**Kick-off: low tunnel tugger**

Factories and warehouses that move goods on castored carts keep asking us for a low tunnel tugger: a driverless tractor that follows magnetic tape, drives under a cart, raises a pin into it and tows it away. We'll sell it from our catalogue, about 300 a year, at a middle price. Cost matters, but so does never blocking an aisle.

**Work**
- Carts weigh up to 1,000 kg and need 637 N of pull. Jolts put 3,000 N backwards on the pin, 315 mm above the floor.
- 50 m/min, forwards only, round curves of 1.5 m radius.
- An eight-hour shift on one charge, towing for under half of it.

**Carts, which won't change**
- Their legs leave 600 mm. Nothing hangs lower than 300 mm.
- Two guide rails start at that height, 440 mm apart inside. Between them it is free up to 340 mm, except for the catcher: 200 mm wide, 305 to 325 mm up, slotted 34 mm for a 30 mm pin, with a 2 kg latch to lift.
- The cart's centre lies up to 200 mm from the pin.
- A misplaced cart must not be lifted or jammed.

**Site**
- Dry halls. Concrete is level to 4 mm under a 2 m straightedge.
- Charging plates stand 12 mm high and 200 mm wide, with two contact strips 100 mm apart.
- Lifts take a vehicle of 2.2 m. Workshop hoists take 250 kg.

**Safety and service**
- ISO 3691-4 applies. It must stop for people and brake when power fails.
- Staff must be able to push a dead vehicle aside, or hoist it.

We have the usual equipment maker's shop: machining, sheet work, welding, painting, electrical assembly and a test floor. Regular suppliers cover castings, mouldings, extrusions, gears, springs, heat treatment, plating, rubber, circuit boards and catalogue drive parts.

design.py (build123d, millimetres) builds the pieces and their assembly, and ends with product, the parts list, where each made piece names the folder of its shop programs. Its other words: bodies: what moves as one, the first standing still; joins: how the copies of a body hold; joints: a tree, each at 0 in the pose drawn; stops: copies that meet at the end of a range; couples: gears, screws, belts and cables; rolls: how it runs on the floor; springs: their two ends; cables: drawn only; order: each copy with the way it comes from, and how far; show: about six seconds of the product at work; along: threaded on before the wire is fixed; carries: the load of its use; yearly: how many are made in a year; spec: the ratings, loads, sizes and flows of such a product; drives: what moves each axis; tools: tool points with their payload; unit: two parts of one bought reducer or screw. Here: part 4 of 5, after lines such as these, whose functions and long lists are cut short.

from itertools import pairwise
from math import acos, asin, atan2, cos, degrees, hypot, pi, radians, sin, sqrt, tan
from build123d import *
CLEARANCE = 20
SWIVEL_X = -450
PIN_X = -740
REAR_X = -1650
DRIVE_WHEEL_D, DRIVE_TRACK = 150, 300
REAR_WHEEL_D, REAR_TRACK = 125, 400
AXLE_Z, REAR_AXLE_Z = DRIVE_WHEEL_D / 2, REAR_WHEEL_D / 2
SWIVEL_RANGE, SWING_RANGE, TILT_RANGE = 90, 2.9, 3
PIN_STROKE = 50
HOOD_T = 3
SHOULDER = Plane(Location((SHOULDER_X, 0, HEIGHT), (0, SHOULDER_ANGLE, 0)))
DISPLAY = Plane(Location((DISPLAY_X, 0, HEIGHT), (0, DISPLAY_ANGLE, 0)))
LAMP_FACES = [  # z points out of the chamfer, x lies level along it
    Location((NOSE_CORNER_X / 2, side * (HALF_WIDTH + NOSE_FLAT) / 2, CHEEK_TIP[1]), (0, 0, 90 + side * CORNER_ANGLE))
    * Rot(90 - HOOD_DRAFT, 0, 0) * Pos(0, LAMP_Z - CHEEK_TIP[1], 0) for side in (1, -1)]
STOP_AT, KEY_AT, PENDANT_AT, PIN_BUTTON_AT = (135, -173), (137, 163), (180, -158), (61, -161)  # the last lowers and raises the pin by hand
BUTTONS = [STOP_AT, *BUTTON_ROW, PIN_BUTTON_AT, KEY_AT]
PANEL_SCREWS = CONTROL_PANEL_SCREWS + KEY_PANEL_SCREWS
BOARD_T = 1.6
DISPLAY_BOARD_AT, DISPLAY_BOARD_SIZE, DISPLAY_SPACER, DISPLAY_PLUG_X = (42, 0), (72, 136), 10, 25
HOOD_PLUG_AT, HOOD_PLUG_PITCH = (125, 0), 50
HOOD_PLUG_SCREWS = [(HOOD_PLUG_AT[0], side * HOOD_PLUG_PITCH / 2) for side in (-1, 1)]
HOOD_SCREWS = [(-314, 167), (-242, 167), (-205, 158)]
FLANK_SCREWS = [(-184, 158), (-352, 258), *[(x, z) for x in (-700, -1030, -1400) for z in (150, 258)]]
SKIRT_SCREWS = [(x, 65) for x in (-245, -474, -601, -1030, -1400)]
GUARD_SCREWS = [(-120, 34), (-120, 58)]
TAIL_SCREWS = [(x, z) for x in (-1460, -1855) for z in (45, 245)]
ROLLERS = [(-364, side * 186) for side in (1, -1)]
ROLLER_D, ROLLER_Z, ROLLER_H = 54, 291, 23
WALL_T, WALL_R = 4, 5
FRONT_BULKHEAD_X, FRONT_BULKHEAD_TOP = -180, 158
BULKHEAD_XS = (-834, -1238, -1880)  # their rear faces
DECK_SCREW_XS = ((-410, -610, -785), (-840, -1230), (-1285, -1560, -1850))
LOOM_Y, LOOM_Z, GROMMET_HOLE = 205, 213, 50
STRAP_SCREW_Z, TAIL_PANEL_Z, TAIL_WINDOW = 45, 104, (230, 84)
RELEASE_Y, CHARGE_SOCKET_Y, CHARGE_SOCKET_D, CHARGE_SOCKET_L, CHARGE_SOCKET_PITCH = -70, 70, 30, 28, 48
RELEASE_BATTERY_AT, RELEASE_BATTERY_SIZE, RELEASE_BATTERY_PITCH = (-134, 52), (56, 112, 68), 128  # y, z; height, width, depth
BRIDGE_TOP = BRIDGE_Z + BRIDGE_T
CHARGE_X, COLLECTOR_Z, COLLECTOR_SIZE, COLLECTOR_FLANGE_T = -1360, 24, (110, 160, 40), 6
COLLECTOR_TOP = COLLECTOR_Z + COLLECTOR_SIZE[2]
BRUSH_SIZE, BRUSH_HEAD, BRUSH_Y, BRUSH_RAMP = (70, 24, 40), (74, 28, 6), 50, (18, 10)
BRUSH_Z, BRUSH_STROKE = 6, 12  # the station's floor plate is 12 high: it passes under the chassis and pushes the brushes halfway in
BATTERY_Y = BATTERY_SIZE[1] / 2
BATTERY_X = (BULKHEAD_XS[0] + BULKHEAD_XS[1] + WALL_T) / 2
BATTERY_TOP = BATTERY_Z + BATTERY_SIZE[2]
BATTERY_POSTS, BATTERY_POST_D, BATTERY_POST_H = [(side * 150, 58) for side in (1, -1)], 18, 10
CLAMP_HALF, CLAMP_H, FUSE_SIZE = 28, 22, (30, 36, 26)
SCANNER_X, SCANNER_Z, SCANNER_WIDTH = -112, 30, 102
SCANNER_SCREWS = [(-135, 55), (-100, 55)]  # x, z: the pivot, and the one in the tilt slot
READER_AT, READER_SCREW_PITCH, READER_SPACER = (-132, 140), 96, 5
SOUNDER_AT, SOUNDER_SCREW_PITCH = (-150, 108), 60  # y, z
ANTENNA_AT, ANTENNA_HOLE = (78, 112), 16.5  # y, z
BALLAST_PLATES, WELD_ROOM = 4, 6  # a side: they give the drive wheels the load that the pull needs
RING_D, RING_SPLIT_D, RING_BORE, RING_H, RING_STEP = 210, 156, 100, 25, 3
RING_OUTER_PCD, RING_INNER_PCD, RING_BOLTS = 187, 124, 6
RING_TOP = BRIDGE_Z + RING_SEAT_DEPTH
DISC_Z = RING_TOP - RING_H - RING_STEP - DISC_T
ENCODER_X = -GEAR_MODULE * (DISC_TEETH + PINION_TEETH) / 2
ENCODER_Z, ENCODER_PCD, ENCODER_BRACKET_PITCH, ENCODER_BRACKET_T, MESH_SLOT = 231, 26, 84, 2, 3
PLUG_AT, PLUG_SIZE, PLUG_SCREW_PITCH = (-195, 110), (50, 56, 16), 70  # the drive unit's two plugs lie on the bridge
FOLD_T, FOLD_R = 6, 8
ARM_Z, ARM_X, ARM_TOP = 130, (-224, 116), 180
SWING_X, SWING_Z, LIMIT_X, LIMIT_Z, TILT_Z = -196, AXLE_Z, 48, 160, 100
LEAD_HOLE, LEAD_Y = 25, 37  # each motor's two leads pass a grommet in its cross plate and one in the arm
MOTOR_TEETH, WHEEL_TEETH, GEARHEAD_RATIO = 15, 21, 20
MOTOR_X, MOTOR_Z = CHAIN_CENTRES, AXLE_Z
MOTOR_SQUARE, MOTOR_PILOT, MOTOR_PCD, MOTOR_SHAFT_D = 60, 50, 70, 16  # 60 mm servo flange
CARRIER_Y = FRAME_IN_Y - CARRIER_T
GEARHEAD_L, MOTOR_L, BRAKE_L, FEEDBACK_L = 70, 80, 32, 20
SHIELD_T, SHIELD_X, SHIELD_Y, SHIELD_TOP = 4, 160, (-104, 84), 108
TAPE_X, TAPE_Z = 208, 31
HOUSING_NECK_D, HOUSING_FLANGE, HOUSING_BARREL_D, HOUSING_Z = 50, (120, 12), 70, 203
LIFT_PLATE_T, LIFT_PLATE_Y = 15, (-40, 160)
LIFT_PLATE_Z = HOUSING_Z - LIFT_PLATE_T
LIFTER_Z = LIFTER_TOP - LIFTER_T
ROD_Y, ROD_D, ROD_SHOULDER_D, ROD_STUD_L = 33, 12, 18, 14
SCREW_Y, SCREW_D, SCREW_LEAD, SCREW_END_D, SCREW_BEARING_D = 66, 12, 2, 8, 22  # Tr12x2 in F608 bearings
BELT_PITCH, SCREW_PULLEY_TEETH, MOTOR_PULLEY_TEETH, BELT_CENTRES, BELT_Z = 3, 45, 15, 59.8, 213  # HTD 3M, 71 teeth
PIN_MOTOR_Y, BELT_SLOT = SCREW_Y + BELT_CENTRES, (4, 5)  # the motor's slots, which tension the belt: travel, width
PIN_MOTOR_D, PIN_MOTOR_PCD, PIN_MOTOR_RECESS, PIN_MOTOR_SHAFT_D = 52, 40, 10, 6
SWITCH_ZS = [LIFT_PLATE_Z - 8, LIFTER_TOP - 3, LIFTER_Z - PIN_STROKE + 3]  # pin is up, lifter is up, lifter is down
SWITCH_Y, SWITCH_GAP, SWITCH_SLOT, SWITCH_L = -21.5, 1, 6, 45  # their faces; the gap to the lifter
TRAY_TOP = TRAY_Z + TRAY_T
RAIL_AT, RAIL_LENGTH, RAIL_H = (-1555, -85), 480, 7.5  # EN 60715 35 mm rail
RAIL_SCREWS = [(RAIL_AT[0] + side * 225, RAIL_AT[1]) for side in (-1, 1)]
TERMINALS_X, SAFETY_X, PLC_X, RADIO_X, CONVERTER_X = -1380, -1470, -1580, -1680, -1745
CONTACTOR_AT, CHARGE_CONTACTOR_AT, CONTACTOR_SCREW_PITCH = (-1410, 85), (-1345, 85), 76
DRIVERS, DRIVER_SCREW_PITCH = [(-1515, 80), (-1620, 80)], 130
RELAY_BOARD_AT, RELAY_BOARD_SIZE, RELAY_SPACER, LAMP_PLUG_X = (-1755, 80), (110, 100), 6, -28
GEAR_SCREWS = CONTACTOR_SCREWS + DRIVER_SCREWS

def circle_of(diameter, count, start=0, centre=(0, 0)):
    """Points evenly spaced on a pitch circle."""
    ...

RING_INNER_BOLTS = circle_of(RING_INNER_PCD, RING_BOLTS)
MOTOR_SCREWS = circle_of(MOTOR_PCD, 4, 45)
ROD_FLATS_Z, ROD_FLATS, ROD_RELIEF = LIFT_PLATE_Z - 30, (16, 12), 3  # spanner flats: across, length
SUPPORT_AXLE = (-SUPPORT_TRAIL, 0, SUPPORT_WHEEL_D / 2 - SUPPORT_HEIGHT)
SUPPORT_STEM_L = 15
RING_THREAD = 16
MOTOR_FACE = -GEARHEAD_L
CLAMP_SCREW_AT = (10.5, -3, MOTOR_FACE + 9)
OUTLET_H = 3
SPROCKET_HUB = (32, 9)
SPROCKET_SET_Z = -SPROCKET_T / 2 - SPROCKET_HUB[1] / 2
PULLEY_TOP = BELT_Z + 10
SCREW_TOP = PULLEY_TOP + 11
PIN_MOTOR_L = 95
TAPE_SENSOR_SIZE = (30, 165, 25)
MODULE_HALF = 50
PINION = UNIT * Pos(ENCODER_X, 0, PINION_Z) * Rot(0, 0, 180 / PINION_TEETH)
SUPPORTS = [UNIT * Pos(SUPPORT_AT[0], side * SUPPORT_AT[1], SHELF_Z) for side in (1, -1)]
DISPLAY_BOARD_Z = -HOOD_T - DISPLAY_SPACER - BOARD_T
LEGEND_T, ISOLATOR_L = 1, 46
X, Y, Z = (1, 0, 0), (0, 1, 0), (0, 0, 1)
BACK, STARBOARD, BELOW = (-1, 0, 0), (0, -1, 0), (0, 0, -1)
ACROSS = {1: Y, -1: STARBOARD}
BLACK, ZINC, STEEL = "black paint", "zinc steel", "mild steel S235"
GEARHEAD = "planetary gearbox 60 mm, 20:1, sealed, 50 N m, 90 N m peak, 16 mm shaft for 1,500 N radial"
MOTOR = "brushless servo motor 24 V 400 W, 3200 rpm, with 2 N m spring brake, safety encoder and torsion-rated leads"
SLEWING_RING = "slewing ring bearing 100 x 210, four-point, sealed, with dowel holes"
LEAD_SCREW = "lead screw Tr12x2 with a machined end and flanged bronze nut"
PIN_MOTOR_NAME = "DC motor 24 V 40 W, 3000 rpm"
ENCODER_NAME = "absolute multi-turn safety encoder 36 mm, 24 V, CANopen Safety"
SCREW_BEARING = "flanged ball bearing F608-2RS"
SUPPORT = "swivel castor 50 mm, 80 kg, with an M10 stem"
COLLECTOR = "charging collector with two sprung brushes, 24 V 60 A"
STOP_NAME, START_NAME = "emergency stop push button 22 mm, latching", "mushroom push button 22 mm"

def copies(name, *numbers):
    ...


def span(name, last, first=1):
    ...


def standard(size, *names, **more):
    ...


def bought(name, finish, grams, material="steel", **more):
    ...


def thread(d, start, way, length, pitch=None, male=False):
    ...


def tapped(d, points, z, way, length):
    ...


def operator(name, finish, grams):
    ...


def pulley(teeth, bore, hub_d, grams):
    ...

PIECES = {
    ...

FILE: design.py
    **standard("ISO4032 M6", "Jack nut"),

    **standard("ISO4035 M8x1", "Switch nut"),
    **standard("ISO4035 M12x1", "Socket nut"),
    **standard("ISO4035 M16x1.5", "Antenna nut"),
    **standard("ISO10511 M4", "Lamp nut", "Sensor nut"),
    **standard("ISO7040 M8", "Post nut", "Screw locknut"),
    **standard("ISO7040 M16", "Axle nut"),
    **standard("CLINCH M3", "Board nut"),
    **standard("CLINCH M4", "Console nut", "Device nut"),
    **standard("CLINCH M5", "Bracket nut"),
    **standard("ISO7089 M4", "Strap washer", "Pin motor washer"),
    **standard("ISO7089 M6", "Motor washer"),
    **standard("ISO7089 M8", "Roller washer", finish="blackened steel"),
    **standard("ISO7089 M16", "Axle washer"),
    **standard("ISO7093 M6", "Block washer"),
    **standard("DIN6799 12", "Pin clip"),
    **standard("DIN6799 9", "Rod clip"),
    **standard("STANDOFF M5x16", "Console standoff"),
    **standard("STUD M3x20", "Display stud", finish="blackened steel"),
    **standard("BEARING 6204", "Wheel bearing outer", "Wheel bearing inner"),
    "Circlip": bought("circlip DIN 472 47 x 1.75", "blackened steel", 7, "spring steel", flexible=True),
    "Shaft key": bought("parallel key DIN 6885 5 x 5 x 14", "steel", 3),
    "Grommet": bought("cable grommet for a 50 mm hole", "black rubber", 7, "rubber"),
    "Swivel grommet": bought("cable grommet for an 80 mm hole", "black rubber", 10, "rubber"),
    "Bridge grommet": bought("cable grommet for a 110 mm hole", "black rubber", 12, "rubber"),
    "Arm grommet": bought("cable grommet for a 25 mm hole in 6 mm plate", "black rubber", 3, "rubber"),
    "Frame grommet": bought("cable grommet for a 25 mm hole in 8 mm plate", "black rubber", 4, "rubber"),
    "Edge guard": bought("edge clip strip for 3 mm sheet, with a spring core", "black rubber", 25, "rubber"),
    "Post boot": bought("insulating boot for a battery post", "black rubber", 4, "rubber"),
    "Lifting nut": bought("hexagon weld nut DIN 929 M10", "steel", 10, threads=[thread(10, (0, 0, -1), Z, 8)]),
    "Support castor": bought(SUPPORT, ZINC, 60, threads=[thread(10, (0, 0, 0), Z, SUPPORT_STEM_L, male=True)]),
    "Support fork": bought(SUPPORT, ZINC, 80),
    "Support wheel": bought(SUPPORT, "black plastic", 40, "PA6"),
    "Battery pad": bought("self-adhesive foam strip 40 x 6", "black rubber", 12, "foam"),
    "Stop pad": bought("self-adhesive foam strip 20 x 3", "black rubber", 0.5, "foam"),
    "Display spacer": bought("spacer 6 x 3.2 x 10", "black plastic", 0.3, "PA6"),
    "Board spacer": bought("spacer 6 x 3.2 x 6", "black plastic", 0.2, "PA6"),
    "Reader spacer": bought("spacer 8 x 4.3 x 5", "black plastic", 0.2, "PA6"),
    "Pivot bush": bought("flanged bronze bush 16 x 22 x 8, bore E6", "bronze", 16, "bronze"),
    "Pin bush": bought("bronze bush ISO 4379 30 x 36 x 25, bore E6", "bronze", 68, "bronze"),
    "Wiper": bought("rod wiper seal 30 x 38 x 5", "black rubber", 4, "rubber NBR"),
    "Drive tyre": bought("press-on polyurethane tyre 150 x 50 x 100 on a steel band, 92 Shore A", "#b5651d plastic", 900, "polyurethane"),
    "Rear tyre": bought("polyurethane tyre 125 x 50 x 100 on a steel band, 92 Shore A", "#b5651d plastic", 580, "polyurethane"),
    "Slewing ring outer": bought(SLEWING_RING, "steel", 2700, threads=tapped(8, circle_of(RING_OUTER_PCD, RING_BOLTS), 0, BELOW, RING_THREAD + 3)),
    "Slewing ring inner": bought(SLEWING_RING, "steel", 2200, threads=tapped(8, RING_INNER_BOLTS, 0, Z, RING_THREAD + 3)),
    "Gearhead": bought(GEARHEAD, "aluminium", 700, threads=tapped(6, MOTOR_SCREWS, 0, BELOW, 13) + tapped(5, MOTOR_SCREWS, MOTOR_FACE, Z, 12)),
    "Gearhead input": bought(GEARHEAD, "steel", 90, threads=[thread(4, (CLAMP_SCREW_AT[0], 0.5, CLAMP_SCREW_AT[2]), Y, 8.5)]),
    "Gearhead output": bought(GEARHEAD, "steel", 500),
    "Motor stator": bought(MOTOR, "dark grey paint", 1000),
    "Motor rotor": bought(MOTOR, "steel", 350),
    "Motor brake": bought(MOTOR, "steel", 480),
    "Motor encoder": bought(MOTOR, "black plastic", 80, "PA6"),
    "Motor sprocket": bought("sprocket 06B-1, 15 teeth, bore 16 with keyway", "blackened steel", 95, threads=[thread(4, (0, -SPROCKET_HUB[0] / 2, SPROCKET_SET_Z), Y, 5.7)]),
    "Wheel sprocket": bought("plate sprocket 06B-1, 21 teeth, bore 32", "blackened steel", 85),
    "Chain": bought("roller chain 06B-1, 42 links", "steel", 165),
    "Lead screw": bought(LEAD_SCREW, "steel", 140, threads=[thread(8, (0, 0, PULLEY_TOP - 3), Z, SCREW_TOP - PULLEY_TOP + 3, male=True)]),
    "Lead nut": bought(LEAD_SCREW, "bronze", 60, "bronze"),
    "Screw bearing outer": bought(SCREW_BEARING, "steel", 10),
    "Screw bearing inner": bought(SCREW_BEARING, "steel", 3),
    "Screw pulley": pulley(SCREW_PULLEY_TEETH, SCREW_END_D, 24, 50),
    "Motor pulley": pulley(MOTOR_PULLEY_TEETH, PIN_MOTOR_SHAFT_D, 17, 8),
    "Belt": bought("timing belt HTD 213-3M-9", "black rubber", 5, "rubber"),
    "Pin motor": bought(PIN_MOTOR_NAME, "steel", 580, threads=tapped(4, circle_of(PIN_MOTOR_PCD, 4, 45), 0, BELOW, 8)),
    "Pin motor rotor": bought(PIN_MOTOR_NAME, "steel", 270),
    "Steering encoder": bought(ENCODER_NAME, "aluminium", 100, "aluminium", threads=tapped(3, circle_of(ENCODER_PCD, 3), 0, Z, 7)),
    "Steering encoder shaft": bought(ENCODER_NAME, "steel", 12),
    "Proximity switch": bought("inductive proximity switch M8, 24 V, 2 mm on all metals", "chrome", 15, "brass", threads=[thread(8, (0, 0, 0), Z, SWITCH_L - 8, 1, male=True)]),
    "Tape sensor": bought("magnetic guide sensor 165 mm, 24 V, 0 to 5 V", "black plastic", 250, "ABS"),
    "Tag reader": bought("RFID reader 125 kHz, 24 V", "black plastic", 220, "PA6"),
    "Scanner": bought("safety laser scanner 270 degrees, 24 V 8 W", "black plastic", 1200, "aluminium", threads=[
        thread(5, (x - SCANNER_X, side * SCANNER_WIDTH / 2, z - SCANNER_Z), ACROSS[-side], 9) for side in (1, -1) for x, z in SCANNER_SCREWS]),
    "Sounder": bought("sounder 24 V 0.5 W", "black plastic", 45, "ABS"),
    "Marker lamp": bought("oval amber LED marker lamp 24 V 1.5 W", "#f5820c plastic", 55, "PC"),
    "Stop legend": bought("emergency stop legend disc 58 mm", "#e9b949 plastic", 3, "PC"),
    "Stop button": operator(STOP_NAME, "chrome", 40),
    "Stop mushroom": bought(STOP_NAME, "#b5202c plastic", 15, "PA6"),
    "Start button": operator(START_NAME, "chrome", 35),
    "Start mushroom": bought(START_NAME, "#0d7a4c plastic", 12, "PA6"),
    "White button": operator("illuminated push button 22 mm, white, 24 V", "white plastic", 20),
    "Blue button": operator("illuminated reset push button 22 mm, blue, 24 V", "#2f9bf0 plastic", 20),
    "Selector": operator("selector switch 22 mm, manual and automatic", "black plastic", 22),
    "Black button": operator("flush push button 22 mm, black", "black plastic", 18),
    "Key switch": operator("key switch 22 mm", "steel", 60),
    "Brake release": operator("key switch 22 mm, spring return", "steel", 60),
    "Contact block": bought("switch contact block, two poles, 24 V 3 A, with ring nut", "dark grey plastic", 30, "PA6", threads=[thread(22, (0, 0, 0), Z, 18, 1)]),
    "Pendant socket": bought("panel socket M12, 8 poles, for the hand pendant", "chrome", 18, "brass", threads=[thread(12, (0, 0, -1), BELOW, 17, 1, male=True)]),
    "Hood plug": bought("multipole connector, 32 poles, keyed", "dark grey plastic", 70, "PA6", threads=tapped(4, [(0, y) for _, y in HOOD_PLUG_SCREWS], 0, BELOW, 9)),
    "Power plug": bought("flat connector pair, keyed and latched, with cable clamps: 6 poles of 60 A and 4 of 3 A", "orange plastic", 70, "PA6"),
    "Signal plug": bought("flat connector pair, keyed and latched, with cable clamps: 30 poles, shielded", "dark grey plastic", 60, "PA6"),
    "Collector": bought(COLLECTOR, "black plastic", 650, "PA6"),
    "Brush": bought(COLLECTOR, "copper", 300, "copper"),
    "Brush spring": bought(COLLECTOR, "steel", 8, "spring steel"),
    "Charging socket": bought("charging socket 24 V 60 A, two poles, keyed and touch-proof", "red plastic", 70, "PA6"),
    "Release battery": bought("sealed lead battery pack 24 V 0.8 Ah, with built-in charger for a 24 V supply and cut-off at 21 V", "black plastic", 900, "ABS"),
    "Battery": bought("gel lead battery 12 V 70 Ah", "grey plastic", 23000, "ABS"),
    "Fuse": bought("battery terminal fuse 32 V 80 A, with post clamp and cover", "red plastic", 80, "PA6"),
    "Contactor": bought("DC contactor 100 A, coil 24 V 8 W, with mirror contact", "black plastic", 400, "PA6"),
    "Motor driver": bought("brushless motor driver 24 V, 25 A, 65 A peak, with safe torque off", "aluminium", 520, "aluminium"),
    "Isolator handle": operator("handle for a battery isolator switch, 22 mm", "red plastic", 35),
    "Isolator": bought("battery isolator switch 32 V 125 A, with ring nut", "dark grey plastic", 190, "PA6", threads=[thread(22, (0, 0, 0), Z, 18, 1)]),
    "Antenna": bought("puck antenna 2.4 and 5 GHz", "black plastic", 50, "ABS", threads=[thread(16, (0, 0, 0), BELOW, 14, 1.5, male=True)]),
    "Antistatic strap": bought("antistatic strap of conductive rubber", "black rubber", 9, "rubber"),
    "Rail": bought("DIN rail 35 x 7.5, 480 long", ZINC, 170),
    "Terminal block": bought("DIN rail terminal block with control fuses, 24 V", "grey plastic", 300, "PA6"),
    "Safety controller": bought("DIN rail safety controller 24 V 5 W, with speed monitor and safe brake outputs", "yellow plastic", 400, "PC"),
    "PLC": bought("DIN rail PLC 24 V 12 W, with CAN, Ethernet and analogue input", "dark grey plastic", 550, "PC"),
    "Radio": bought("DIN rail wireless client 24 V 4 W", "blue plastic", 250, "PC"),
    "Converter": bought("DIN rail DC converter 24 V to 24 V, 120 W, with remote on and cut-off at 21 V", "aluminium", 510, "aluminium"),
}
PIECES["Guide rod"]["threads"] = [thread(10, (0, 0, LIFT_PLATE_Z + ROD_RELIEF), Z, ROD_STUD_L - ROD_RELIEF, male=True)]
PIECES["Lift plate"]["threads"] = [thread(10, (0, ROD_Y, 0), Z, LIFT_PLATE_T)]


def wheel_parts(k):
    """What turns with wheel k: 1 and 2 drive, 3 and 4 trail."""
    rings = [*copies("Wheel bearing outer", 2 * k - 1, 2 * k), f"Outer spacer-{k}", f"Circlip-{k}"]
    if k > 2:
        return [f"Rear hub-{k - 2}", f"Rear tyre-{k - 2}", *rings]
    return [f"Drive hub-{k}", f"Drive tyre-{k}", f"Wheel sprocket-{k}", *span("Sprocket screw", 6 * k, 6 * k - 5), *rings]


HANDS = {1: "left", 2: "right"}
SIDE = {1: 1, 2: -1}
BODIES = {
    "chassis": ["Left wall-1"],
    "swivel": ["Yoke-1", "Slewing ring inner-1", "Swivel disc-1", *span("Yoke bolt", 6), "Swivel grommet-1", "Stop post-1", "Post bolt-1", "Post nut-1",
               *span("Dowel", 2), "Swing pin-1", *copies("Pin clip", 1, 2), *copies("Spring seat", 3, 4)],
    "steering pinion": ["Encoder pinion-1", "Steering encoder shaft-1", "Hub set screw-1"],
    "swing arm": ["Swing arm-1", "Tilt saddle-1", "Pivot saddle-1", *span("Pivot bush", 4), *span("Arm grommet", 2), "Swing pin-2", *copies("Pin clip", 3, 4),
                  *copies("Spring seat", 1, 2), *span("Suspension spring", 2)],
    "drive frame": [*[copy for name in ("Motor plate", "Cross plate", "Stub axle", "Gearhead", "Motor stator", "Motor brake", "Motor encoder", "Chain", "Chain guard",
                                        "Motor carrier", "Jack screw", "Jack nut", "Frame grommet", "Inner spacer", "Axle collar", "Sensor screw", "Sensor nut") for copy in span(name, 2)],
                    *[copy for name in ("Guard screw", "Wheel bearing inner", "Axle washer", "Axle nut") for copy in span(name, 4)],
                    *[copy for name in ("Motor washer", "Motor screw", "Carrier screw", "Flange screw") for copy in span(name, 8)],
                    "Tilt pin-1", *copies("Pin clip", 5, 6), "Motor shield-1", "Tape bracket-1", *copies("Bracket screw", 7, 8), "Tape sensor-1"],
    **{f"{hand} wheel": wheel_parts(k) for k, hand in HANDS.items()},
    **{f"{hand} output": [f"{name}-{k}" for name in ("Gearhead output", "Shaft key", "Motor sprocket", "Sprocket set screw")] for k, hand in HANDS.items()},
    **{f"{hand} rotor": [f"Motor rotor-{k}", f"Gearhead input-{k}", f"Clamp screw-{k}"] for k, hand in HANDS.items()},
    **{f"{hand} rear wheel": wheel_parts(k + 2) for k, hand in HANDS.items()},
    **{f"{hand} roller": [f"Guide roller-{k}"] for k, hand in HANDS.items()},
    **{f"{hand} {part.lower()}": [f"{part}-{k}"] for k, hand in HANDS.items() for part in ("Support fork", "Support wheel", "Brush")},
    "lifter": ["Lifter-1", "Guide sleeve-1", "Lead nut-1", *span("Lead nut screw", 2), "Pin spring-1"],
    "tow pin": ["Tow pin-1", "Pin clip-7"],
    "lead screw": ["Lead screw-1", *span("Screw bearing inner", 2), "Screw spacer-1", "Screw pulley-1", "Hub set screw-2", "Screw locknut-1"],
    "pin rotor": ["Pin motor rotor-1", "Motor pulley-1", "Hub set screw-3"],
}

BETWEEN_WALLS = ["Front bulkhead-1", *span("Bulkhead", 2), "Tail bulkhead-1", "Swivel bridge-1", "Rear bridge-1", *span("Cross bar", 3)]
RAIL_MODULES = ["Terminal block-1", "Safety controller-1", "PLC-1", "Radio-1", "Converter-1"]
CONSOLE_NUTS, TRAY_NUTS = span("Console nut", len(PANEL_SCREWS)), [*span("Device nut", len(GEAR_SCREWS + RAIL_SCREWS)), *span("Board nut", 4)]
JOINS = [
    # MIG fillet welds, made in a jig
    *[[wall, piece, "weld"] for wall in ("Left wall-1", "Right wall-1") for piece in (*BETWEEN_WALLS, "Nose guard-1")],
    ["Swivel bridge-1", "Bulkhead-1", "weld"], *[["Battery tray-1", bulkhead, "weld"] for bulkhead in span("Bulkhead", 2)],
    *[[stop, "Battery tray-1", "weld"] for stop in span("Battery stop", 4)],
    *[[f"Castor shelf-{k}", piece, "weld"] for k, hand in HANDS.items() for piece in (f"{hand.title()} wall-1", "Front bulkhead-1")],
    *[[nut, f"{hand.title()} wall-1", "weld"] for k, hand in HANDS.items() for nut in copies("Lifting nut", k, k + 2)],
    ["Deck rib-1", "Swivel bridge-1", "weld"], ["Nose floor-1", "Nose guard-1", "weld"], ["Nose floor-1", "Front bulkhead-1", "weld"],
    *[[plate, cross, "weld"] for plate in span("Motor plate", 2) for cross in span("Cross plate", 2)],
    ["Motor shield-1", "Cross plate-1", "weld"], ["Tilt saddle-1", "Swing arm-1", "weld"], ["Pivot saddle-1", "Swing arm-1", "weld"],
    # Bearings, tyres and bushes
    *[[wheel_parts(k)[0], copy, "press"] for k in range(1, 5) for copy in copies("Wheel bearing outer", 2 * k - 1, 2 * k)],
    *[[f"Drive hub-{k}", f"Drive tyre-{k}", "press"] for k in HANDS],
    *[[f"Rear hub-{k}", f"Rear tyre-{k}", "glue"] for k in HANDS],  # retaining compound: a knurl in aluminium would shear
    *[[f"Pivot bush-{k}", "Pivot saddle-1" if k < 3 else "Tilt saddle-1", "press"] for k in range(1, 5)],
    *[[copy, "Pin housing-1", "press"] for copy in (*span("Pin bush", 2), "Wiper-1")],
    *[[copy, "Lift plate-1", "press"] for copy in span("Screw bearing outer", 2)],
    ["Guide sleeve-1", "Lifter-1", "press"],
    *[[f"Dowel-{k}", "Swivel disc-1" if k < 3 else "Swivel bridge-1", "press"] for k in range(1, 4)],
    # These are self-clinching: the sheet flows into a groove in each, and is not stretched round it
    *[[copy, "Console-1", "press"] for copy in (*span("Console standoff", len(HOOD_SCREWS) * 2), *CONSOLE_NUTS)],
    *[[copy, "Display bezel-1", "press"] for copy in span("Display stud", 4)],
    *[[copy, "Scanner bracket-1", "press"] for copy in span("Bracket nut", 4)],
    *[[copy, "Electrics tray-1", "press"] for copy in TRAY_NUTS],
    # Other joins
    *[[f"Gearhead input-{k}", f"Motor rotor-{k}", "clamp"] for k in HANDS],
    ["Display filter-1", "Display bezel-1", "glue"], ["Battery pad-1", "Battery clamp-1", "glue"],
    *[[pad, stop, "glue"] for pad, stop in zip(span("Stop pad", 4), span("Battery stop", 4))],
    ["Fuse-1", "Battery-1", "clamp"], *[[guard, "Battery clamp-1", "clamp"] for guard in span("Edge guard", 2)],
    *[[boot, battery, "press"] for boot, battery in zip(span("Post boot", 3), copies("Battery", 1, 2, 2))],
    *[[module, "Rail-1", "snap"] for module in RAIL_MODULES],
]


def hinge(name, on, at, axis, moves=None, **more):
    return {"name": name, "type": "hinge", "on": on, "moves": moves or name, "at": list(at), "axis": list(axis), **more}


JOINTS = [
    # The swivel has no motor: the difference of the two wheels' speeds turns it, and their grip holds it
    hinge("swivel", "chassis", (SWIVEL_X, 0, RING_TOP - RING_H / 2), Z, range=[-SWIVEL_RANGE, SWIVEL_RANGE]),
    hinge("steering pinion", "chassis", (SWIVEL_X + ENCODER_X, 0, ENCODER_Z), Z),
    hinge("suspension", "swivel", (SWIVEL_X + SWING_X, 0, SWING_Z), Y, "swing arm", range=[-SWING_RANGE, SWING_RANGE]),
    hinge("axle tilt", "swing arm", (SWIVEL_X, 0, TILT_Z), X, "drive frame", range=[-TILT_RANGE, TILT_RANGE]),
    *[hinge(f"{hand} wheel", "drive frame", (SWIVEL_X, SIDE[k] * DRIVE_TRACK / 2, AXLE_Z), Y) for k, hand in HANDS.items()],
    *[hinge(f"{hand} {part}", "drive frame", (SWIVEL_X + SIDE[k] * MOTOR_X, SIDE[k] * y, MOTOR_Z), Y)
      for k, hand in HANDS.items() for part, y in (("output", CARRIER_Y), ("rotor", CARRIER_Y + MOTOR_FACE - MOTOR_L / 2))],
    *[hinge(f"{hand} rear wheel", "chassis", (REAR_X, SIDE[k] * REAR_TRACK / 2, REAR_AXLE_Z), Y) for k, hand in HANDS.items()],
    *[hinge(f"{hand} roller", "chassis", (*ROLLERS[k - 1], ROLLER_Z + ROLLER_H / 2), Z) for k, hand in HANDS.items()],
    *[hinge(f"{hand} support fork", "chassis", SUPPORTS[k - 1].position, Z) for k, hand in HANDS.items()],
    *[hinge(f"{hand} support wheel", f"{hand} support fork", SUPPORTS[k - 1].position + SUPPORT_AXLE, Y) for k, hand in HANDS.items()],
    *[{"name": f"{hand} brush", "type": "slide", "on": "chassis", "moves": f"{hand} brush", "at": [CHARGE_X, SIDE[k] * BRUSH_Y, COLLECTOR_Z], "axis": Z,
       "range": [0, BRUSH_STROKE]} for k, hand in HANDS.items()],
    {"name": "pin lift", "type": "slide", "on": "chassis", "moves": "lifter", "at": [PIN_X, ROD_Y, LIFTER_Z], "axis": Z, "range": [-PIN_STROKE, 0]},
    {"name": "pin yield", "type": "slide", "on": "lifter", "moves": "tow pin", "at": [PIN_X, 0, LIFTER_Z], "axis": Z, "range": [-PIN_STROKE, 0]},
    hinge("lead screw", "chassis", (PIN_X, SCREW_Y, HOUSING_Z), Z),
    hinge("pin rotor", "chassis", (PIN_X, PIN_MOTOR_Y, LIFT_PLATE_Z), Z),
]


def lead(d, finish, *corners):
    """A cable through corners (x, y, z, and the body if not the chassis), each rounded to 3.3 diameters."""
    points, bodies = [Vector(*c[:3]) for c in corners], [c[3] if len(c) > 3 else "chassis" for c in corners]
    ways = [(b - a).normalized() for a, b in pairwise(points)]
    through = [(bodies[0], points[0], ways[0])]
    for body, point, (before, after) in zip(bodies[1:], points[1:], pairwise(ways)):
        reach = 3.3 * d * tan(radians(before.get_angle(after)) / 2)
        through += [(body, point - before * reach, before), (body, point + after * reach, after)]
    through.append((bodies[-1], points[-1], ways[-1]))
    return {"d": d, "finish": f"{finish} rubber", "through": [[body, [round(v, 1) for v in p], [round(v, 3) for v in way]] for body, p, way in through]}


def lane(side, out, up, *xs):
    """Points in the loom along a wall: power on the left, signals on the right."""
    return [(x, side * (LOOM_Y + out), LOOM_Z + up) for x in xs]


def to_plug(side, out, up, y):
    """From the loom up through the bridge's window to the drive unit's plug on that side."""
    y, back = side * (PLUG_AT[1] + y), SWIVEL_X + PLUG_AT[0] - PLUG_SIZE[0] / 2
    return [*lane(side, out, up, PIN_X - 55), (PIN_X + 15, y, BOW_Z), (back, y, BOW_Z)]


def bow(side, x):
    """From a plug to the swivel's axis in a loose bow on the bridge, which gives the length and spreads the twist; x is the lead's place in the bundle."""
    corners = [(PLUG_AT[0] + PLUG_SIZE[0] / 2, PLUG_AT[1] + x), (BOW_X - x, PLUG_AT[1] + x), (BOW_X - x, BOW_Y + x), (x, BOW_Y + x)]
    return [(SWIVEL_X + a, side * b, BOW_Z) for a, b in corners]


def to_motor(way, x, y):
    """Down the swivel's bore, and through the grommets of arm and cross plate to the front or the rear motor."""
    return [(SWIVEL_X + way * x, -way * 8, BOW_Z), (SWIVEL_X + way * x, -way * 8, DISC_Z - FOLD_T),
            *[(SWIVEL_X + way * a, -way * y, z, "drive frame") for a, z in ((x, LIMIT_Z), (x, MOTOR_Z), (MOTOR_X - MOTOR_SQUARE / 2 - OUTLET_H, MOTOR_Z))]]


def from_module(x, out, up):
    """From the terminals of a module on the rail into the signal loom."""
    return [(x, RAIL_AT[1] - MODULE_HALF, LOOM_Z + up), *lane(-1, out, up, x)]


def under_panel(*points):
    return [tuple(SHOULDER.from_local_coords(p)) for p in points]


def to_hood_plug(side, k):
    """The last of a hood wire's way, to pin k of the plug."""
    x = HOOD_PLUG_AT[0] - 10 + 3 * k
    return under_panel((x, side * 82, -58), (x, side * 58, -17), (x, side * (HOOD_PLUG_PITCH / 2 + 7), -17))


DRIVER_HALF, TERMINAL_Z = 57, TRAY_TOP + 26
BOW_X, BOW_Y, BOW_Z = -100, 185, BRIDGE_TOP + 10
POST_X, POST_Y, POST_Z = BATTERY_POSTS[0][0], BATTERY_Y + BATTERY_POSTS[0][1], BATTERY_TOP + 6
ISOLATOR_X, RELEASE_X, CHARGE_SOCKET_X = (BULKHEAD_XS[2] + x for x in (WALL_T + 12 + ISOLATOR_L, WALL_T + 36, CHARGE_SOCKET_L))  # their terminals
CHARGE_STUD_X, CHARGE_STUD_Y = CHARGE_CONTACTOR_AT[0], CHARGE_CONTACTOR_AT[1] + 30
AISLE_Y = -6  # between the rail and the drivers
RELAY_PLUG_Z = TRAY_TOP + RELAY_SPACER + BOARD_T + 3

# Supply rails
#   24 V battery: two 12 V 70 Ah in series, 80 A fuse on the positive post, isolator; 16 mm2.
#   Charging, 30 A, between fuse and isolator: the collector by a second contactor, which the PLC closes at the station only, else it is dead;
#     the socket in the tail directly, so that a hand-held charger fills a flat battery with everything off.
#   24 V drive: from the isolator through the 100 A contactor to both drivers, 2 x 21 A rated and 2 x 53 A for a second at most; 10 mm2.
#   24 V control: from the isolator through the fused terminal block and the 120 W converter, 5 A: PLC, safety controller, radio, scanner, sensors, display, lamps.
#     The key switch works the converter's remote input, so only the release battery's charger draws current with the key off; the converter also cuts out at 21 V.
# Loads and inputs
#   Left and right motor, 400 W: its driver's phases, by the power plug and an orange lead of 3 x 2.5 + 2 x 0.5 mm2, whose pair is the brake's.
#   Each brake, 0.4 A: a safe output of the safety controller, through the brake release to the power plug. While its key is held over,
#     the release feeds both brakes from its own battery, and the vehicle can be pushed even with the traction batteries flat.
#     That battery's charger is fed from a fuse of the terminal block, ahead of converter and contactor.
#     A raised pin needs no power to leave the catcher: it is pressed down on its spring.
#   Hall sensors and encoder of each motor: a green lead to the signal plug and on to the safety controller, which passes them to the driver.
#   Steering encoder: safety controller. From it and the wheels' speeds it picks the scanner's field, and allows the short one at creep only.
#   Stop button (two channels, a yellow cable of their own from the hood plug) and scanner (two channels): safety controller,
#     which drops the contactor, each driver's torque and the brakes' feed.
#   Pin motor, 2.4 A: a run relay and a reversing relay on the relay board, fed through the contactor. Lamps and sounder: its transistors, fed from the control rail.
#   Tape sensor (analogue, by the signal plug), tag reader (CAN), the three switches of the pin module: PLC.
#   Buttons, selector, key switch, pendant socket, lamps and display board: by the hood plug to the terminal block, and but for the key on to the PLC.
# The drive unit's five leads are free for 0.5 m between their plug and the arm: 180 degrees a metre at full swivel.
# The cables' lugs and ferrules, and the ties that hold the looms to the walls, are left out
CABLES = [
    # Battery rail
    lead(8, "black", (BATTERY_X + POST_X, POST_Y - 9, POST_Z), (BATTERY_X + POST_X, 45, POST_Z + 30), (BATTERY_X + POST_X, -45, POST_Z + 30), (BATTERY_X + POST_X, 9 - POST_Y, POST_Z)),
    lead(8, "red", (BATTERY_X - POST_X, POST_Y + FUSE_SIZE[1] / 2, POST_Z + 8), *lane(1, -9, -10, BATTERY_X - POST_X, CHARGE_STUD_X + 18), (CHARGE_STUD_X + 18, CHARGE_STUD_Y, TERMINAL_Z)),
    lead(8, "black", (BATTERY_X - POST_X, 9 - POST_Y, POST_Z), (BATTERY_X - POST_X, -45, POST_Z + 30), (BATTERY_X - POST_X + 50, 110, POST_Z + 30),
         *lane(1, 9, -10, BATTERY_X - POST_X + 50, DRIVERS[0][0] - 30), (DRIVERS[0][0] - 30, DRIVERS[0][1] + DRIVER_HALF, TERMINAL_Z)),
    lead(8, "red", (CHARGE_STUD_X + 8, CHARGE_STUD_Y, TERMINAL_Z), *lane(1, -9, -10, CHARGE_STUD_X + 8, ISOLATOR_X + 30), (ISOLATOR_X + 30, LOOM_Y - 9, TAIL_PANEL_Z + 12),
         (ISOLATOR_X + 30, 12, TAIL_PANEL_Z + 12), (ISOLATOR_X, 12, TAIL_PANEL_Z + 12)),
    lead(8, "red", (ISOLATOR_X, -12, TAIL_PANEL_Z - 12), (ISOLATOR_X + 42, -12, TAIL_PANEL_Z - 12), (ISOLATOR_X + 42, LOOM_Y, TAIL_PANEL_Z - 12),
         *lane(1, 0, 10, ISOLATOR_X + 42, CONTACTOR_AT[0] + 14), (CONTACTOR_AT[0] + 14, CONTACTOR_AT[1] + 30, LOOM_Z + 10)),
    # Collector, its contactor's coil, and the charging socket
    lead(8, "red", (CHARGE_X + 40, BRUSH_Y, COLLECTOR_TOP), (CHARGE_X + 40, BRUSH_Y, 105), (CHARGE_STUD_X - 16, 182, 105),
         (CHARGE_STUD_X - 16, 182, TERMINAL_Z + 6), (CHARGE_STUD_X - 16, CHARGE_STUD_Y, TERMINAL_Z + 6)),
    lead(8, "black", (CHARGE_X - 40, -BRUSH_Y, COLLECTOR_TOP), (CHARGE_X - 40, -BRUSH_Y, 105), (DRIVERS[0][0] + 32, 182, 105),
         (DRIVERS[0][0] + 32, 182, TERMINAL_Z + 6), (DRIVERS[0][0] + 32, DRIVERS[0][1] + DRIVER_HALF, TERMINAL_Z + 6)),
    lead(4, "grey", (TERMINALS_X + 30, RAIL_AT[1] + MODULE_HALF, LOOM_Z), (TERMINALS_X + 30, CHARGE_CONTACTOR_AT[1] - 30, LOOM_Z)),
    lead(8, "red", (CHARGE_SOCKET_X, CHARGE_SOCKET_Y, TAIL_PANEL_Z + 7), (ISOLATOR_X - 6, CHARGE_SOCKET_Y, TAIL_PANEL_Z + 7), (ISOLATOR_X - 6, 24, TAIL_PANEL_Z + 7)),
    lead(8, "black", (CHARGE_SOCKET_X, CHARGE_SOCKET_Y, TAIL_PANEL_Z - 7), (ISOLATOR_X + 6, CHARGE_SOCKET_Y, TAIL_PANEL_Z - 7), (ISOLATOR_X + 6, LOOM_Y + 9, TAIL_PANEL_Z - 7),
         *lane(1, 9, -10, ISOLATOR_X + 6, DRIVERS[1][0] - 30), (DRIVERS[1][0] - 30, DRIVERS[1][1] + DRIVER_HALF, TERMINAL_Z)),
    # Brakes: from the safety controller, and from the release's battery, through the release to the power plug; the terminal block's fuse feeds that battery's charger
    lead(5, "yellow", *from_module(SAFETY_X - 28, -4, -20), *lane(-1, -4, -20, RELEASE_X + 22), (RELEASE_X + 22, 4 - LOOM_Y, TAIL_PANEL_Z + 8),
         (RELEASE_X + 22, RELEASE_Y - 8, TAIL_PANEL_Z + 8), (RELEASE_X, RELEASE_Y - 8, TAIL_PANEL_Z + 8)),
    lead(5, "grey", *from_module(TERMINALS_X - 30, 4, -20), *lane(-1, 4, -20, RELEASE_X + 30), (RELEASE_X + 30, -LOOM_Y - 4, RELEASE_BATTERY_AT[1] + 14),
         (RELEASE_X + 30, RELEASE_BATTERY_AT[0] - RELEASE_BATTERY_SIZE[1] / 2, RELEASE_BATTERY_AT[1] + 14)),
    lead(4, "grey", (RELEASE_X + 30, RELEASE_Y - 22, RELEASE_BATTERY_AT[1] + RELEASE_BATTERY_SIZE[0] / 2), (RELEASE_X + 30, RELEASE_Y - 22, TAIL_PANEL_Z - 8),
         (RELEASE_X, RELEASE_Y - 8, TAIL_PANEL_Z - 8)),
    lead(5, "yellow", (RELEASE_X, RELEASE_Y + 8, TAIL_PANEL_Z), (RELEASE_X + 40, RELEASE_Y + 8, TAIL_PANEL_Z), (RELEASE_X + 40, RELEASE_Y + 8, 65), (RELEASE_X + 40, LOOM_Y, 65),
         *lane(1, 0, -16, RELEASE_X + 40), *to_plug(1, 0, -16, 18)),
    # Drive rail, and the control rail's feed and return
    lead(7, "red", (CONTACTOR_AT[0] - 28, CONTACTOR_AT[1], TERMINAL_Z), (DRIVERS[0][0] + 42, DRIVERS[0][1], TERMINAL_Z)),
    *[lead(7, finish, (DRIVERS[0][0] - 42, DRIVERS[0][1] + y, TERMINAL_Z), (DRIVERS[1][0] + 42, DRIVERS[1][1] + y, TERMINAL_Z)) for finish, y in (("red", 0), ("black", 24))],
    lead(6, "grey", (CONTACTOR_AT[0] + 18, CONTACTOR_AT[1] - 30, LOOM_Z), (CONTACTOR_AT[0] + 18, RAIL_AT[1] + MODULE_HALF, LOOM_Z)),
    lead(5, "black", (DRIVERS[0][0] + 30, DRIVERS[0][1] - DRIVER_HALF, TERMINAL_Z - 4), (DRIVERS[0][0] + 30, AISLE_Y, TERMINAL_Z - 4), (TERMINALS_X - 30, AISLE_Y, TERMINAL_Z - 4),
         (TERMINALS_X - 30, RAIL_AT[1] + MODULE_HALF, TERMINAL_Z - 4)),
    lead(4, "yellow", (SAFETY_X + 20, RAIL_AT[1] + MODULE_HALF, LOOM_Z + 16), (SAFETY_X + 20, AISLE_Y, LOOM_Z + 16), (CONTACTOR_AT[0] - 14, AISLE_Y + 22, LOOM_Z + 16),
         (CONTACTOR_AT[0] - 14, CONTACTOR_AT[1] - 30, LOOM_Z + 16)),
    *[lead(5, "grey", (a, RAIL_AT[1] + MODULE_HALF, z), (a, AISLE_Y - 8, z), (b, AISLE_Y - 8, z), (b, RAIL_AT[1] + MODULE_HALF, z))
      for a, b, z in ((TERMINALS_X - 30, CONVERTER_X + 10, TRAY_TOP + 14), (CONVERTER_X - 10, PLC_X - 50, TRAY_TOP + 36), (PLC_X + 50, SAFETY_X - 20, TRAY_TOP + 44),
                      (PLC_X - 30, RADIO_X, TRAY_TOP + 60), (TERMINALS_X - 20, PLC_X + 30, TRAY_TOP + 60))],
    lead(5, "violet", (PLC_X - 20, RAIL_AT[1] + MODULE_HALF, TERMINAL_Z), (PLC_X - 20, DRIVERS[1][1] - DRIVER_HALF, TERMINAL_Z)),
    lead(5, "yellow", (SAFETY_X - 20, RAIL_AT[1] + MODULE_HALF, TERMINAL_Z), (SAFETY_X - 20, DRIVERS[0][1] - DRIVER_HALF, TERMINAL_Z)),
    lead(6, "green", (SAFETY_X - 28, RAIL_AT[1] + MODULE_HALF, TERMINAL_Z - 6), (SAFETY_X - 28, DRIVERS[0][1] - DRIVER_HALF, TERMINAL_Z - 6)),
    *[lead(d, finish, (a, RAIL_AT[1] + MODULE_HALF, TERMINAL_Z + 7), (a, y, TERMINAL_Z + 7), (b, y, TERMINAL_Z + 7), (b, DRIVERS[1][1] - DRIVER_HALF, TERMINAL_Z + 7))
      for d, finish, a, y, b in ((5, "yellow", SAFETY_X + 24, AISLE_Y + 11, DRIVERS[1][0] + 30), (6, "green", SAFETY_X + 12, AISLE_Y + 3, DRIVERS[1][0] + 8))],
    lead(5, "violet", (DRIVERS[0][0] - 42, DRIVERS[0][1] - 30, TERMINAL_Z), (DRIVERS[1][0] + 42, DRIVERS[1][1] - 30, TERMINAL_Z)),
    lead(6, "grey", (PLC_X - 58, RAIL_AT[1] + MODULE_HALF, LOOM_Z), (PLC_X - 58, AISLE_Y + 4, LOOM_Z), (RELAY_BOARD_AT[0], AISLE_Y + 4, TERMINAL_Z - 8),
         (RELAY_BOARD_AT[0], RELAY_BOARD_AT[1] - RELAY_BOARD_SIZE[1] / 2 + 4, RELAY_PLUG_Z)),
    lead(5, "red", (DRIVERS[1][0] - 42, DRIVERS[1][1], TERMINAL_Z - 10), (RELAY_BOARD_AT[0] + RELAY_BOARD_SIZE[0] / 2 - 4, RELAY_BOARD_AT[1], RELAY_PLUG_Z)),
    lead(4, "grey", (RELAY_BOARD_AT[0] + LAMP_PLUG_X, RELAY_BOARD_AT[1] - RELAY_BOARD_SIZE[1] / 2 + 4, RELAY_PLUG_Z), (RELAY_BOARD_AT[0] + LAMP_PLUG_X, AISLE_Y + 4, RELAY_PLUG_Z),
         (TERMINALS_X - 10, AISLE_Y + 4, RELAY_PLUG_Z), (TERMINALS_X - 10, RAIL_AT[1] + MODULE_HALF, RELAY_PLUG_Z)),
    # To the drive unit's plugs, and the steering encoder
    *[lead(9, "orange", (x - 14, y + DRIVER_HALF, TERMINAL_Z + 6), *lane(1, 9 * way, 9, x - 14), *to_plug(1, 9 * way, 9, 6 * way)) for (x, y), way in zip(DRIVERS, (1, -1))],
    *[lead(6, "green", *from_module(SAFETY_X - 14 * way, 12 * way, -5), *to_plug(-1, 12 * way, -5, 14 * way)) for way in (1, -1)],
    lead(5, "black", *from_module(PLC_X + 50, -6, -13), *to_plug(-1, -6, -13, 0)),
    lead(5, "violet", *from_module(SAFETY_X - 7, 6, -13), *lane(-1, 6, -13, PIN_X - 62), (PIN_X - 25, -100, BRIDGE_TOP + 7), (PIN_X + 20, -52, BRIDGE_TOP + 7),
         (SWIVEL_X + ENCODER_X, -52, BRIDGE_TOP + 7), (SWIVEL_X + ENCODER_X, -18, BRIDGE_TOP + 7)),
    # Through the swivel
    *[lead(d, finish, *bow(side, way * x), *to_motor(way, x, y)) for d, finish, side, x, y in ((9, "orange", 1, 5, LEAD_Y - 4), (6, "green", -1, 14, LEAD_Y + 4)) for way in (1, -1)],
    lead(5, "black", *bow(-1, 21), (SWIVEL_X + 21, 0, BOW_Z), *[(SWIVEL_X + x, 0, ARM_Z + 13, "swing arm") for x in (21, ARM_X[1] + 10)],
         (SWIVEL_X + TAPE_X, 0, SHIELD_TOP + 15, "drive frame"), (SWIVEL_X + TAPE_X, 0, TAPE_Z + TAPE_SENSOR_SIZE[2], "drive frame")),
    # Pin module
    lead(5, "grey", (RELAY_BOARD_AT[0], RELAY_BOARD_AT[1] + RELAY_BOARD_SIZE[1] / 2 - 4, RELAY_PLUG_Z), *lane(1, 0, -2, RELAY_BOARD_AT[0], PIN_X - 45),
         (PIN_X - 45, LOOM_Y, 70), (PIN_X, PIN_MOTOR_Y, 70), (PIN_X, PIN_MOTOR_Y, LIFT_PLATE_Z + PIN_MOTOR_RECESS - PIN_MOTOR_L)),
    *[lead(4, "black", *from_module(PLC_X - out, out, up), *lane(-1, out, up, PIN_X - 50), (PIN_X, -130, z), (PIN_X, SWITCH_Y - SWITCH_L, z))
      for z, (out, up) in zip(SWITCH_ZS, ((-10, 13), (0, 17), (10, 13)))],
    # Nose
    lead(10, "grey", *from_module(TERMINALS_X, 0, 10), *lane(-1, 0, 10, -290), (-225, -10, LOOM_Z + 18), *under_panel((HOOD_PLUG_AT[0] - 15, 0, -17))),
    lead(5, "yellow", *from_module(SAFETY_X + 26, 5, -6), *lane(-1, 5, -6, -280), (-222, -26, LOOM_Z + 16), *under_panel((HOOD_PLUG_AT[0] - 15, -16, -17))),
    lead(6, "yellow", *from_module(SAFETY_X, 12, 4), *lane(-1, 12, 4, -350), (-215, -150, 190), (SCANNER_X - 42, -42, 190), (SCANNER_X - 42, -42, SCANNER_Z + 88)),
    lead(5, "violet", *from_module(PLC_X - 30, -2, -2), *lane(-1, -2, -2, -300), (-205, -150, 178), (-205, 100, 178), (*READER_AT, 178), (*READER_AT, CLEARANCE + WALL_T + READER_SPACER + 24)),
    lead(4, "black", *from_module(TERMINALS_X + 25, 4, 1), *lane(-1, 4, 1, -320), (FRONT_BULKHEAD_X + 18, SOUNDER_AT[0], 176), (FRONT_BULKHEAD_X + 18, SOUNDER_AT[0], SOUNDER_AT[1] + 22)),
    lead(4, "black", *from_module(RADIO_X, -12, 3), *lane(-1, -12, 3, -310), (FRONT_BULKHEAD_X - 32, -150, 168), (FRONT_BULKHEAD_X - 32, *ANTENNA_AT), (FRONT_BULKHEAD_X - 10, *ANTENNA_AT)),
    # Inside the hood
    *[lead(3, "blue", *under_panel((x, y, -depth), (x, y, -58)), *to_hood_plug(1 if y > 0 else -1, k))
      for k, ((x, y), depth) in enumerate([*[(at, 36) for at in BUTTONS], (PENDANT_AT, 16.5)])],
    *[lead(3, "black", *[tuple((face * Pos(0, 0, -depth)).position) for depth in (HOOD_T + 3, 26)], *under_panel((170, side * 130, -66)), *to_hood_plug(side, 8))
      for face, side in zip(LAMP_FACES, (1, -1))],
    lead(4, "grey", *[tuple(DISPLAY.from_local_coords((DISPLAY_PLUG_X, 0, DISPLAY_BOARD_Z - depth))) for depth in (0, 36)], *under_panel((HOOD_PLUG_AT[0] + 15, 0, -17))),
]


def put(names, way=Z, travel=60, **more):
    return {"put": [names] if isinstance(names, str) else names, "from": [round(v, 4) for v in way], "travel": travel, **more}


def first(*names):
    return {"put": list(names)}


def group(name, *steps):
    return {"group": name, "steps": list(steps)}


def wheel_steps(k):
    hub, tyre = wheel_parts(k)[:2]
    out, into = ACROSS[(-1) ** (k + 1)], ACROSS[(-1) ** k]
    sprocket = [put(f"Wheel sprocket-{k}", into, 20), put(span("Sprocket screw", 6 * k, 6 * k - 5), into, 20)] if k < 3 else []
    return group(f"wheel {k}", first(hub), put(tyre, out),
                 put([f"Wheel bearing outer-{2 * k - 1}", f"Wheel bearing inner-{2 * k - 1}"], out), put([f"Outer spacer-{k}", f"Inner spacer-{k}"], out),
                 put([f"Wheel bearing outer-{2 * k}", f"Wheel bearing inner-{2 * k}"], out), put(f"Circlip-{k}", out, 15), *sprocket)

def drive_side_steps(k):
    out, into = ACROSS[SIDE[k]], ACROSS[-SIDE[k]]
    return [group(f"gearmotor {k}", first(*[f"Gearhead{part}-{k}" for part in ("", " input", " output")]),
                  put([f"Motor {part}-{k}" for part in ("stator", "rotor", "brake", "encoder")], into, 30), put(span("Flange screw", 4 * k, 4 * k - 3), into, 140),
                  put(f"Clamp screw-{k}", Z, 45)),
            put(f"Motor carrier-{k}", Z, 110), put(f"@gearmotor {k}", into, 260), put(span("Motor screw", 4 * k, 4 * k - 3), out, 25),
            *[put(span(name, 4 * k, 4 * k - 3), out, 25) for name in ("Motor washer", "Carrier screw")], put(f"Shaft key-{k}", Z, 12),
            put(f"Motor sprocket-{k}", out, 30), put(f"Sprocket set screw-{k}", Z, 12),
            wheel_steps(k), put(f"@wheel {k}", out, 110), put(f"Axle collar-{k}", out), put(f"Axle washer-{k + 2}", out, 40), put(f"Axle nut-{k + 2}", out, 40),
            {"put": [f"Chain-{k}"], "in_place": "wound"},  # it is laid on open and closed by its joining link, then tensioned by the jack screw
            put(f"Chain guard-{k}", out), put(span("Guard screw", 2 * k, 2 * k - 1), out, 15)]


def castor_steps(k):
    out, into = ACROSS[SIDE[k]], ACROSS[-SIDE[k]]
    return [group(f"castor {k}", wheel_steps(k + 2), first(f"@wheel {k + 2}"), put(f"Axle collar-{k + 2}", out, 20), put(f"Axle collar-{k + 4}", into, 20),
                  put(f"Fork cheek-{2 * k - 1}", Y, 40), put(f"Fork cheek-{2 * k}", STARBOARD, 40),
                  put(f"Rear axle-{k}", out, 110), put(f"Axle washer-{k + 4}", into, 35), put(f"Axle nut-{k + 4}", into, 35)),
            put(f"@castor {k}", BELOW, 150), put(span("Fork bolt", 4 * k, 4 * k - 3), BELOW, 25)]


def panel_steps(k):
    out, count = ACROSS[SIDE[k]], len(SKIRT_SCREWS + GUARD_SCREWS + FLANK_SCREWS + TAIL_SCREWS)
    return [put([f"Skirt-{k}", f"Flank panel-{k}"], out, 20), put(span("Panel screw", count * k, count * (k - 1) + 1), out, 15)]


def lamp_steps(k):
    out = Plane(LAMP_FACES[k - 1]).z_dir
    return [put(f"Marker lamp-{k}", out, 20), put(span("Lamp screw", 2 * k, 2 * k - 1), out, 25), put(span("Lamp nut", 2 * k, 2 * k - 1), -out, 15)]


ON_PANEL, ON_DIAL = SHOULDER.z_dir, DISPLAY.z_dir
ORDER = [
    # Chassis
    first("Left wall-1"), put(copies("Lifting nut", 1, 3), BELOW, 15), put([*span("Bulkhead", 2), "Tail bulkhead-1"], STARBOARD), put("Swivel bridge-1", STARBOARD), put("Deck rib-1"),
    put(["Front bulkhead-1", "Rear bridge-1", *span("Cross bar", 3)], STARBOARD),
    group("battery tray", first("Battery tray-1"), put(span("Battery stop", 4))), put("@battery tray", BELOW),
    group("right wall", first("Right wall-1"), put(copies("Lifting nut", 2, 4), BELOW, 15)), put("@right wall", STARBOARD),
    put("Nose floor-1", X, 200), put("Nose guard-1", X, 150), put(span("Castor shelf", 2), BELOW, 80),
    put(span("Grommet", 4), X, 15), put("Dowel-3", Z, 20), put("Bridge grommet-1", Z, 20),
    # Front corners
    *[put(copies("Ballast plate", 2 * k + 1, 2 * k + 2), Z, 200) for k in range(BALLAST_PLATES)], put(span("Ballast bolt", 4), Z, 55),
    *[put([f"Support {part}-{k}" for part in ("castor", "fork", "wheel")], BELOW, 80) for k in HANDS],
    # Nose bay
    group("scanner", first("Scanner bracket-1"), put(span("Bracket nut", 4), X, 10), put("Scanner-1", X, 100),
          put(copies("Scanner screw", 1, 2), Y, 15), put(copies("Scanner screw", 3, 4), STARBOARD, 15)),
    put("@scanner", Z, 160), put(span("Bracket screw", 4), BACK, 15),
    put(span("Reader spacer", 2)), put("Tag reader-1", Z, 140), put(span("Reader screw", 2), Z, 25), put("Sounder-1", X), put(span("Sounder screw", 2), X, 15),
    put("Antenna-1", X, 25), put("Antenna nut-1", BACK, 20),
    # Steering encoder and end stops
    group("encoder", first("Encoder bracket-1"), put(["Steering encoder-1", "Steering encoder shaft-1"], Z, 40), put(span("Encoder screw", 3), BELOW, 15),
          put("Encoder pinion-1", BELOW, 25), put("Hub set screw-1", Plane(PINION).x_dir, 15)),
    put("@encoder", BELOW, 260), put(copies("Bracket screw", 5, 6), BELOW, 15), put(copies("Stop post", 2, 3), BELOW, 20), put(span("Post screw", 2), BELOW, 45),
    # Drive unit
    group("drive unit",
          first("Motor plate-1"), put(span("Cross plate", 2), STARBOARD), put("Motor plate-2", STARBOARD), put("Motor shield-1", X),
          *[step for k, way in ((1, BACK), (2, X)) for step in (put(f"Frame grommet-{k}", way, 15), put(f"Jack nut-{k}", way, 10), put(f"Jack screw-{k}", way, 35))],
          *[step for k in (1, 2) for step in (put(f"Stub axle-{k}", ACROSS[SIDE[k]]), put(f"Axle washer-{k}", ACROSS[-SIDE[k]], 30), put(f"Axle nut-{k}", ACROSS[-SIDE[k]], 30))],
          group("arm", first("Swing arm-1"), put(["Tilt saddle-1", "Pivot saddle-1"], BELOW),
                *[put(f"Pivot bush-{k}", way, 15) for k, way in enumerate((Y, STARBOARD, X, BACK), 1)], put(span("Arm grommet", 2), Z, 15)),
          put("@arm", Z, 90), put("Tilt pin-1", BACK, 180), put(copies("Pin clip", 5, 6), STARBOARD, 20),
          put("Tape bracket-1", X), put(copies("Bracket screw", 7, 8), X, 15), put("Tape sensor-1", X, 40), put(span("Sensor screw", 2), BELOW, 40),
          put(span("Sensor nut", 2), Z, 15),
          *drive_side_steps(1), *drive_side_steps(2),
          put(copies("Spring seat", 1, 2)), put(span("Suspension spring", 2)), put(copies("Spring seat", 3, 4), Z, 25),
          group("turntable", group("disc", first("Swivel disc-1"), put(span("Dowel", 2), Z, 15)),
                first("Slewing ring inner-1", "Slewing ring outer-1"), put("@disc", BELOW), put("Yoke-1", BELOW), put(span("Yoke bolt", 6), BELOW, 40),
                put("Swivel grommet-1", BELOW, 25), put("Stop post-1"), put("Post bolt-1", Z, 45), put("Post nut-1", BELOW, 15)),
          # The pivot's pin goes in with the springs free; the limit pin follows at the droop end of its slots, where a hand presses the yoke down by 4
          put("@turntable", Z, 170), put("Swing pin-1", Y, 200), put("Swing pin-2", Y, 200), put(span("Pin clip", 4), BACK, 20)),
    put("@drive unit", BELOW, 260), put(span("Ring bolt", 6), Z, 30), put(["Power plug-1", "Signal plug-1"], Z, 30), put(span("Bridge plug screw", 4), Z, 20),
    *castor_steps(1), *castor_steps(2),
    # Tow pin module
    group("pin module",
          first("Lift plate-1"), put(["Screw bearing outer-1", "Screw bearing inner-1"], BELOW, 10), put("Screw spacer-1", Z, 20),
          put(["Screw bearing outer-2", "Screw bearing inner-2"], Z, 10),
          put("Guide rod-1", BELOW, 25), put(["Pin motor-1", "Pin motor rotor-1"], BELOW, 50), put(span("Pin motor washer", 4), Z, 10), put(span("Pin motor screw", 4), Z, 15),
          put("Tow pin-1", BELOW, 160), put("Pin spring-1", BELOW, 120),
          group("lifter", first("Lifter-1"), put("Guide sleeve-1", Z, 25), put(["Lead nut-1", "Lead screw-1"], Z, 90), put(span("Lead nut screw", 2), Z, 20)),
          put("@lifter", BELOW, 220), put(["Pin clip-7", "Rod clip-1"], BACK, 20),
          put(["Screw pulley-1", "Motor pulley-1"], Z, 30), put("Screw locknut-1", Z, 15), put(copies("Hub set screw", 2, 3), X, 15),
          {"put": ["Belt-1"], "in_place": "wound"},  # it is endless: it goes on with the motor slid in, which is then drawn back and tightened
          group("housing", first("Pin housing-1"), put("Pin bush-1", BELOW, 30), put("Pin bush-2", Z, 35), put("Wiper-1", Z, 10)),
          put("@housing", Z, 140), put(span("Lift plate screw", 4), BELOW, 30),
          group("switches", first("Switch plate-1"), put(span("Proximity switch", 3), STARBOARD, 30), put(span("Switch nut", 3), STARBOARD, 30), put(span("Switch nut", 6, 4), Y, 25)),
          put("@switches", STARBOARD, 30), put(span("Switch plate screw", 2), STARBOARD, 20)),
    put("@pin module", BELOW, 330), put(span("Housing bolt", 4), Z, 25),
    # Supply and electrics
    put(["Collector-1", *span("Brush", 2), *span("Brush spring", 2)], BELOW, 70), put(span("Block washer", 2), BELOW, 15), put(span("Block screw", 2), BELOW, 25),
    put("Antistatic strap-1", BACK, 20), put("Strap washer-1", BACK, 15), put("Strap screw-1", BACK, 15), put(["Isolator handle-1", "Brake release-1", "Charging socket-1"], BACK, 35),
    put(["Isolator-1", f"Contact block-{len(BUTTONS) + 1}"], X, 25), put(span("Socket screw", 2), BACK, 15),
    put("Release battery-1", X, 40), put(span("Release screw", 2), X, 15),
    group("tray", first("Electrics tray-1"), put(TRAY_NUTS, BELOW, 10), put(["Rail-1", *span("Contactor", 2), *span("Motor driver", 2), *span("Board spacer", 4)]),
          put([*span("Device screw", len(GEAR_SCREWS)), *span("Rail screw", 2)], Z, 15), put("Relay board-1"), put(span("Board screw", 4), Z, 20), put(RAIL_MODULES)),
    put("@tray", Z, 140), put(span("Tray screw", 4), Z, 15),
    put(copies("Stop pad", 1, 2), BACK, 15), put(copies("Stop pad", 3, 4), X, 15), put(span("Tie post", 2), Z, 260), put(span("Tie screw", 2), BELOW, 20),
    put("Battery-1", Z, 260), put("Battery-2", Z, 260), put(["Fuse-1", *span("Post boot", 3)], Z, 20),
    group("clamp", first("Battery clamp-1"), put("Battery pad-1", BELOW, 15), put(span("Edge guard", 2), Z, 15)),
    put("@clamp", Z, 80), put(copies("Tie screw", 3, 4), Z, 20),
    # Covers
    put("Tail cover-1", BACK, 540), *panel_steps(1), *panel_steps(2),
    group("hood",
          group("display", first("Display bezel-1"), put(span("Display stud", 4), ON_DIAL, 25), put("Display filter-1", -ON_DIAL, 25)),
          group("console", first("Console-1"), put(span("Console standoff", 3), STARBOARD, 20), put(span("Console standoff", 6, 4), Y, 20),
                put(CONSOLE_NUTS, -ON_PANEL, 10), put("Hood plug-1", -ON_PANEL, 20), put(span("Plug screw", 2), ON_PANEL, 15)),
          first("Hood-1"), put("@display", ON_DIAL, 30), put(span("Display spacer", 4), -ON_DIAL, 20), put("Display board-1", -ON_DIAL, 15), put(span("Display nut", 4), -ON_DIAL, 10),
          *lamp_steps(1), *lamp_steps(2), put("@console", -ON_PANEL, 140),
          put(["Control panel-1", "Key panel-1"], ON_PANEL, 20), put(span("Console screw", len(PANEL_SCREWS)), ON_PANEL, 15), put("Stop legend-1", ON_PANEL, 20),
          put(["White button-1", "Blue button-1", "Black button-1", "Selector-1", "Key switch-1", "Pendant socket-1"], ON_PANEL, 30),
          put(["Stop button-1", "Stop mushroom-1"], ON_PANEL, 30), put(["Start button-1", "Start mushroom-1"], ON_PANEL, 30),
          put([*span("Contact block", len(BUTTONS)), "Socket nut-1"], -ON_PANEL, 20)),
    put("@hood", Z, 150), put(span("Hood screw", 3), Y, 20), put(span("Hood screw", 6, 4), STARBOARD, 20),
    put(["Front deck-1", "Battery deck-1", "Rear deck-1"]), put(span("Deck screw", 2 * sum(map(len, DECK_SCREW_XS))), Z, 15),
    put(span("Roller post", 2), Z, 40), put(span("Guide roller", 2), Z, 30), put(span("Roller washer", 2), Z, 15), put(span("Roller screw", 2), Z, 80),
]

MOTOR_TORQUE, MOTOR_RPM, DRIVE_EFFICIENCY = 1.19, 3200, 0.85
PIN_MOTOR_RPM = 3000
DRIVE_RATIO = GEARHEAD_RATIO * WHEEL_TEETH / MOTOR_TEETH
WHEEL_TORQUE = round(MOTOR_TORQUE * DRIVE_RATIO * DRIVE_EFFICIENCY)
PULL = 2 * WHEEL_TORQUE * 1000 / AXLE_Z  # 747 N from the motors
# The drive wheels carry 1,320 N at rest, and each newton of pull, 315 high on a wheelbase of 1,200, takes 0.26 off them.
# At a grip of 0.6 they pass 0.6 x 1,320 / (1 + 0.6 x 0.26) = 685 N; a cart of 1,000 kg needs 637.
# That pull leaves both rear wheels down to 55 degrees of swivel; past it the body heels onto a support castor, by 1.5 degrees at most.

product = {
    "name": "Low tunnel tugger AGV",
    "yearly": 300,
    "pieces": PIECES,
    "bodies": BODIES,
    "joins": JOINS,
    "joints": JOINTS,
    "stops": [
        *[{"joint": "swivel", "at": SIDE[k] * SWIVEL_RANGE, "between": copies("Stop post", 1, k + 1)} for k in (1, 2)],
        *[{"joint": "suspension", "at": way * SWING_RANGE, "between": ["Swing pin-2", "Yoke-1"]} for way in (-1, 1)],
        *[{"joint": "axle tilt", "at": way * TILT_RANGE, "between": ["Cross plate-1", "Swing arm-1"]} for way in (-1, 1)],
        *[{"joint": f"{hand} brush", "at": at, "between": [f"Brush-{k}", "Collector-1"]} for k, hand in HANDS.items() for at in (0, BRUSH_STROKE)],
        {"joint": "pin lift", "at": 0, "between": ["Guide sleeve-1", "Guide rod-1"]}, {"joint": "pin lift", "at": -PIN_STROKE, "between": ["Lifter-1", "Rod clip-1"]},
        {"joint": "pin yield", "at": 0, "between": ["Pin clip-7", "Lifter-1"]}, {"joint": "pin yield", "at": -PIN_STROKE, "between": ["Tow pin-1", "Lifter-1"]},
    ],
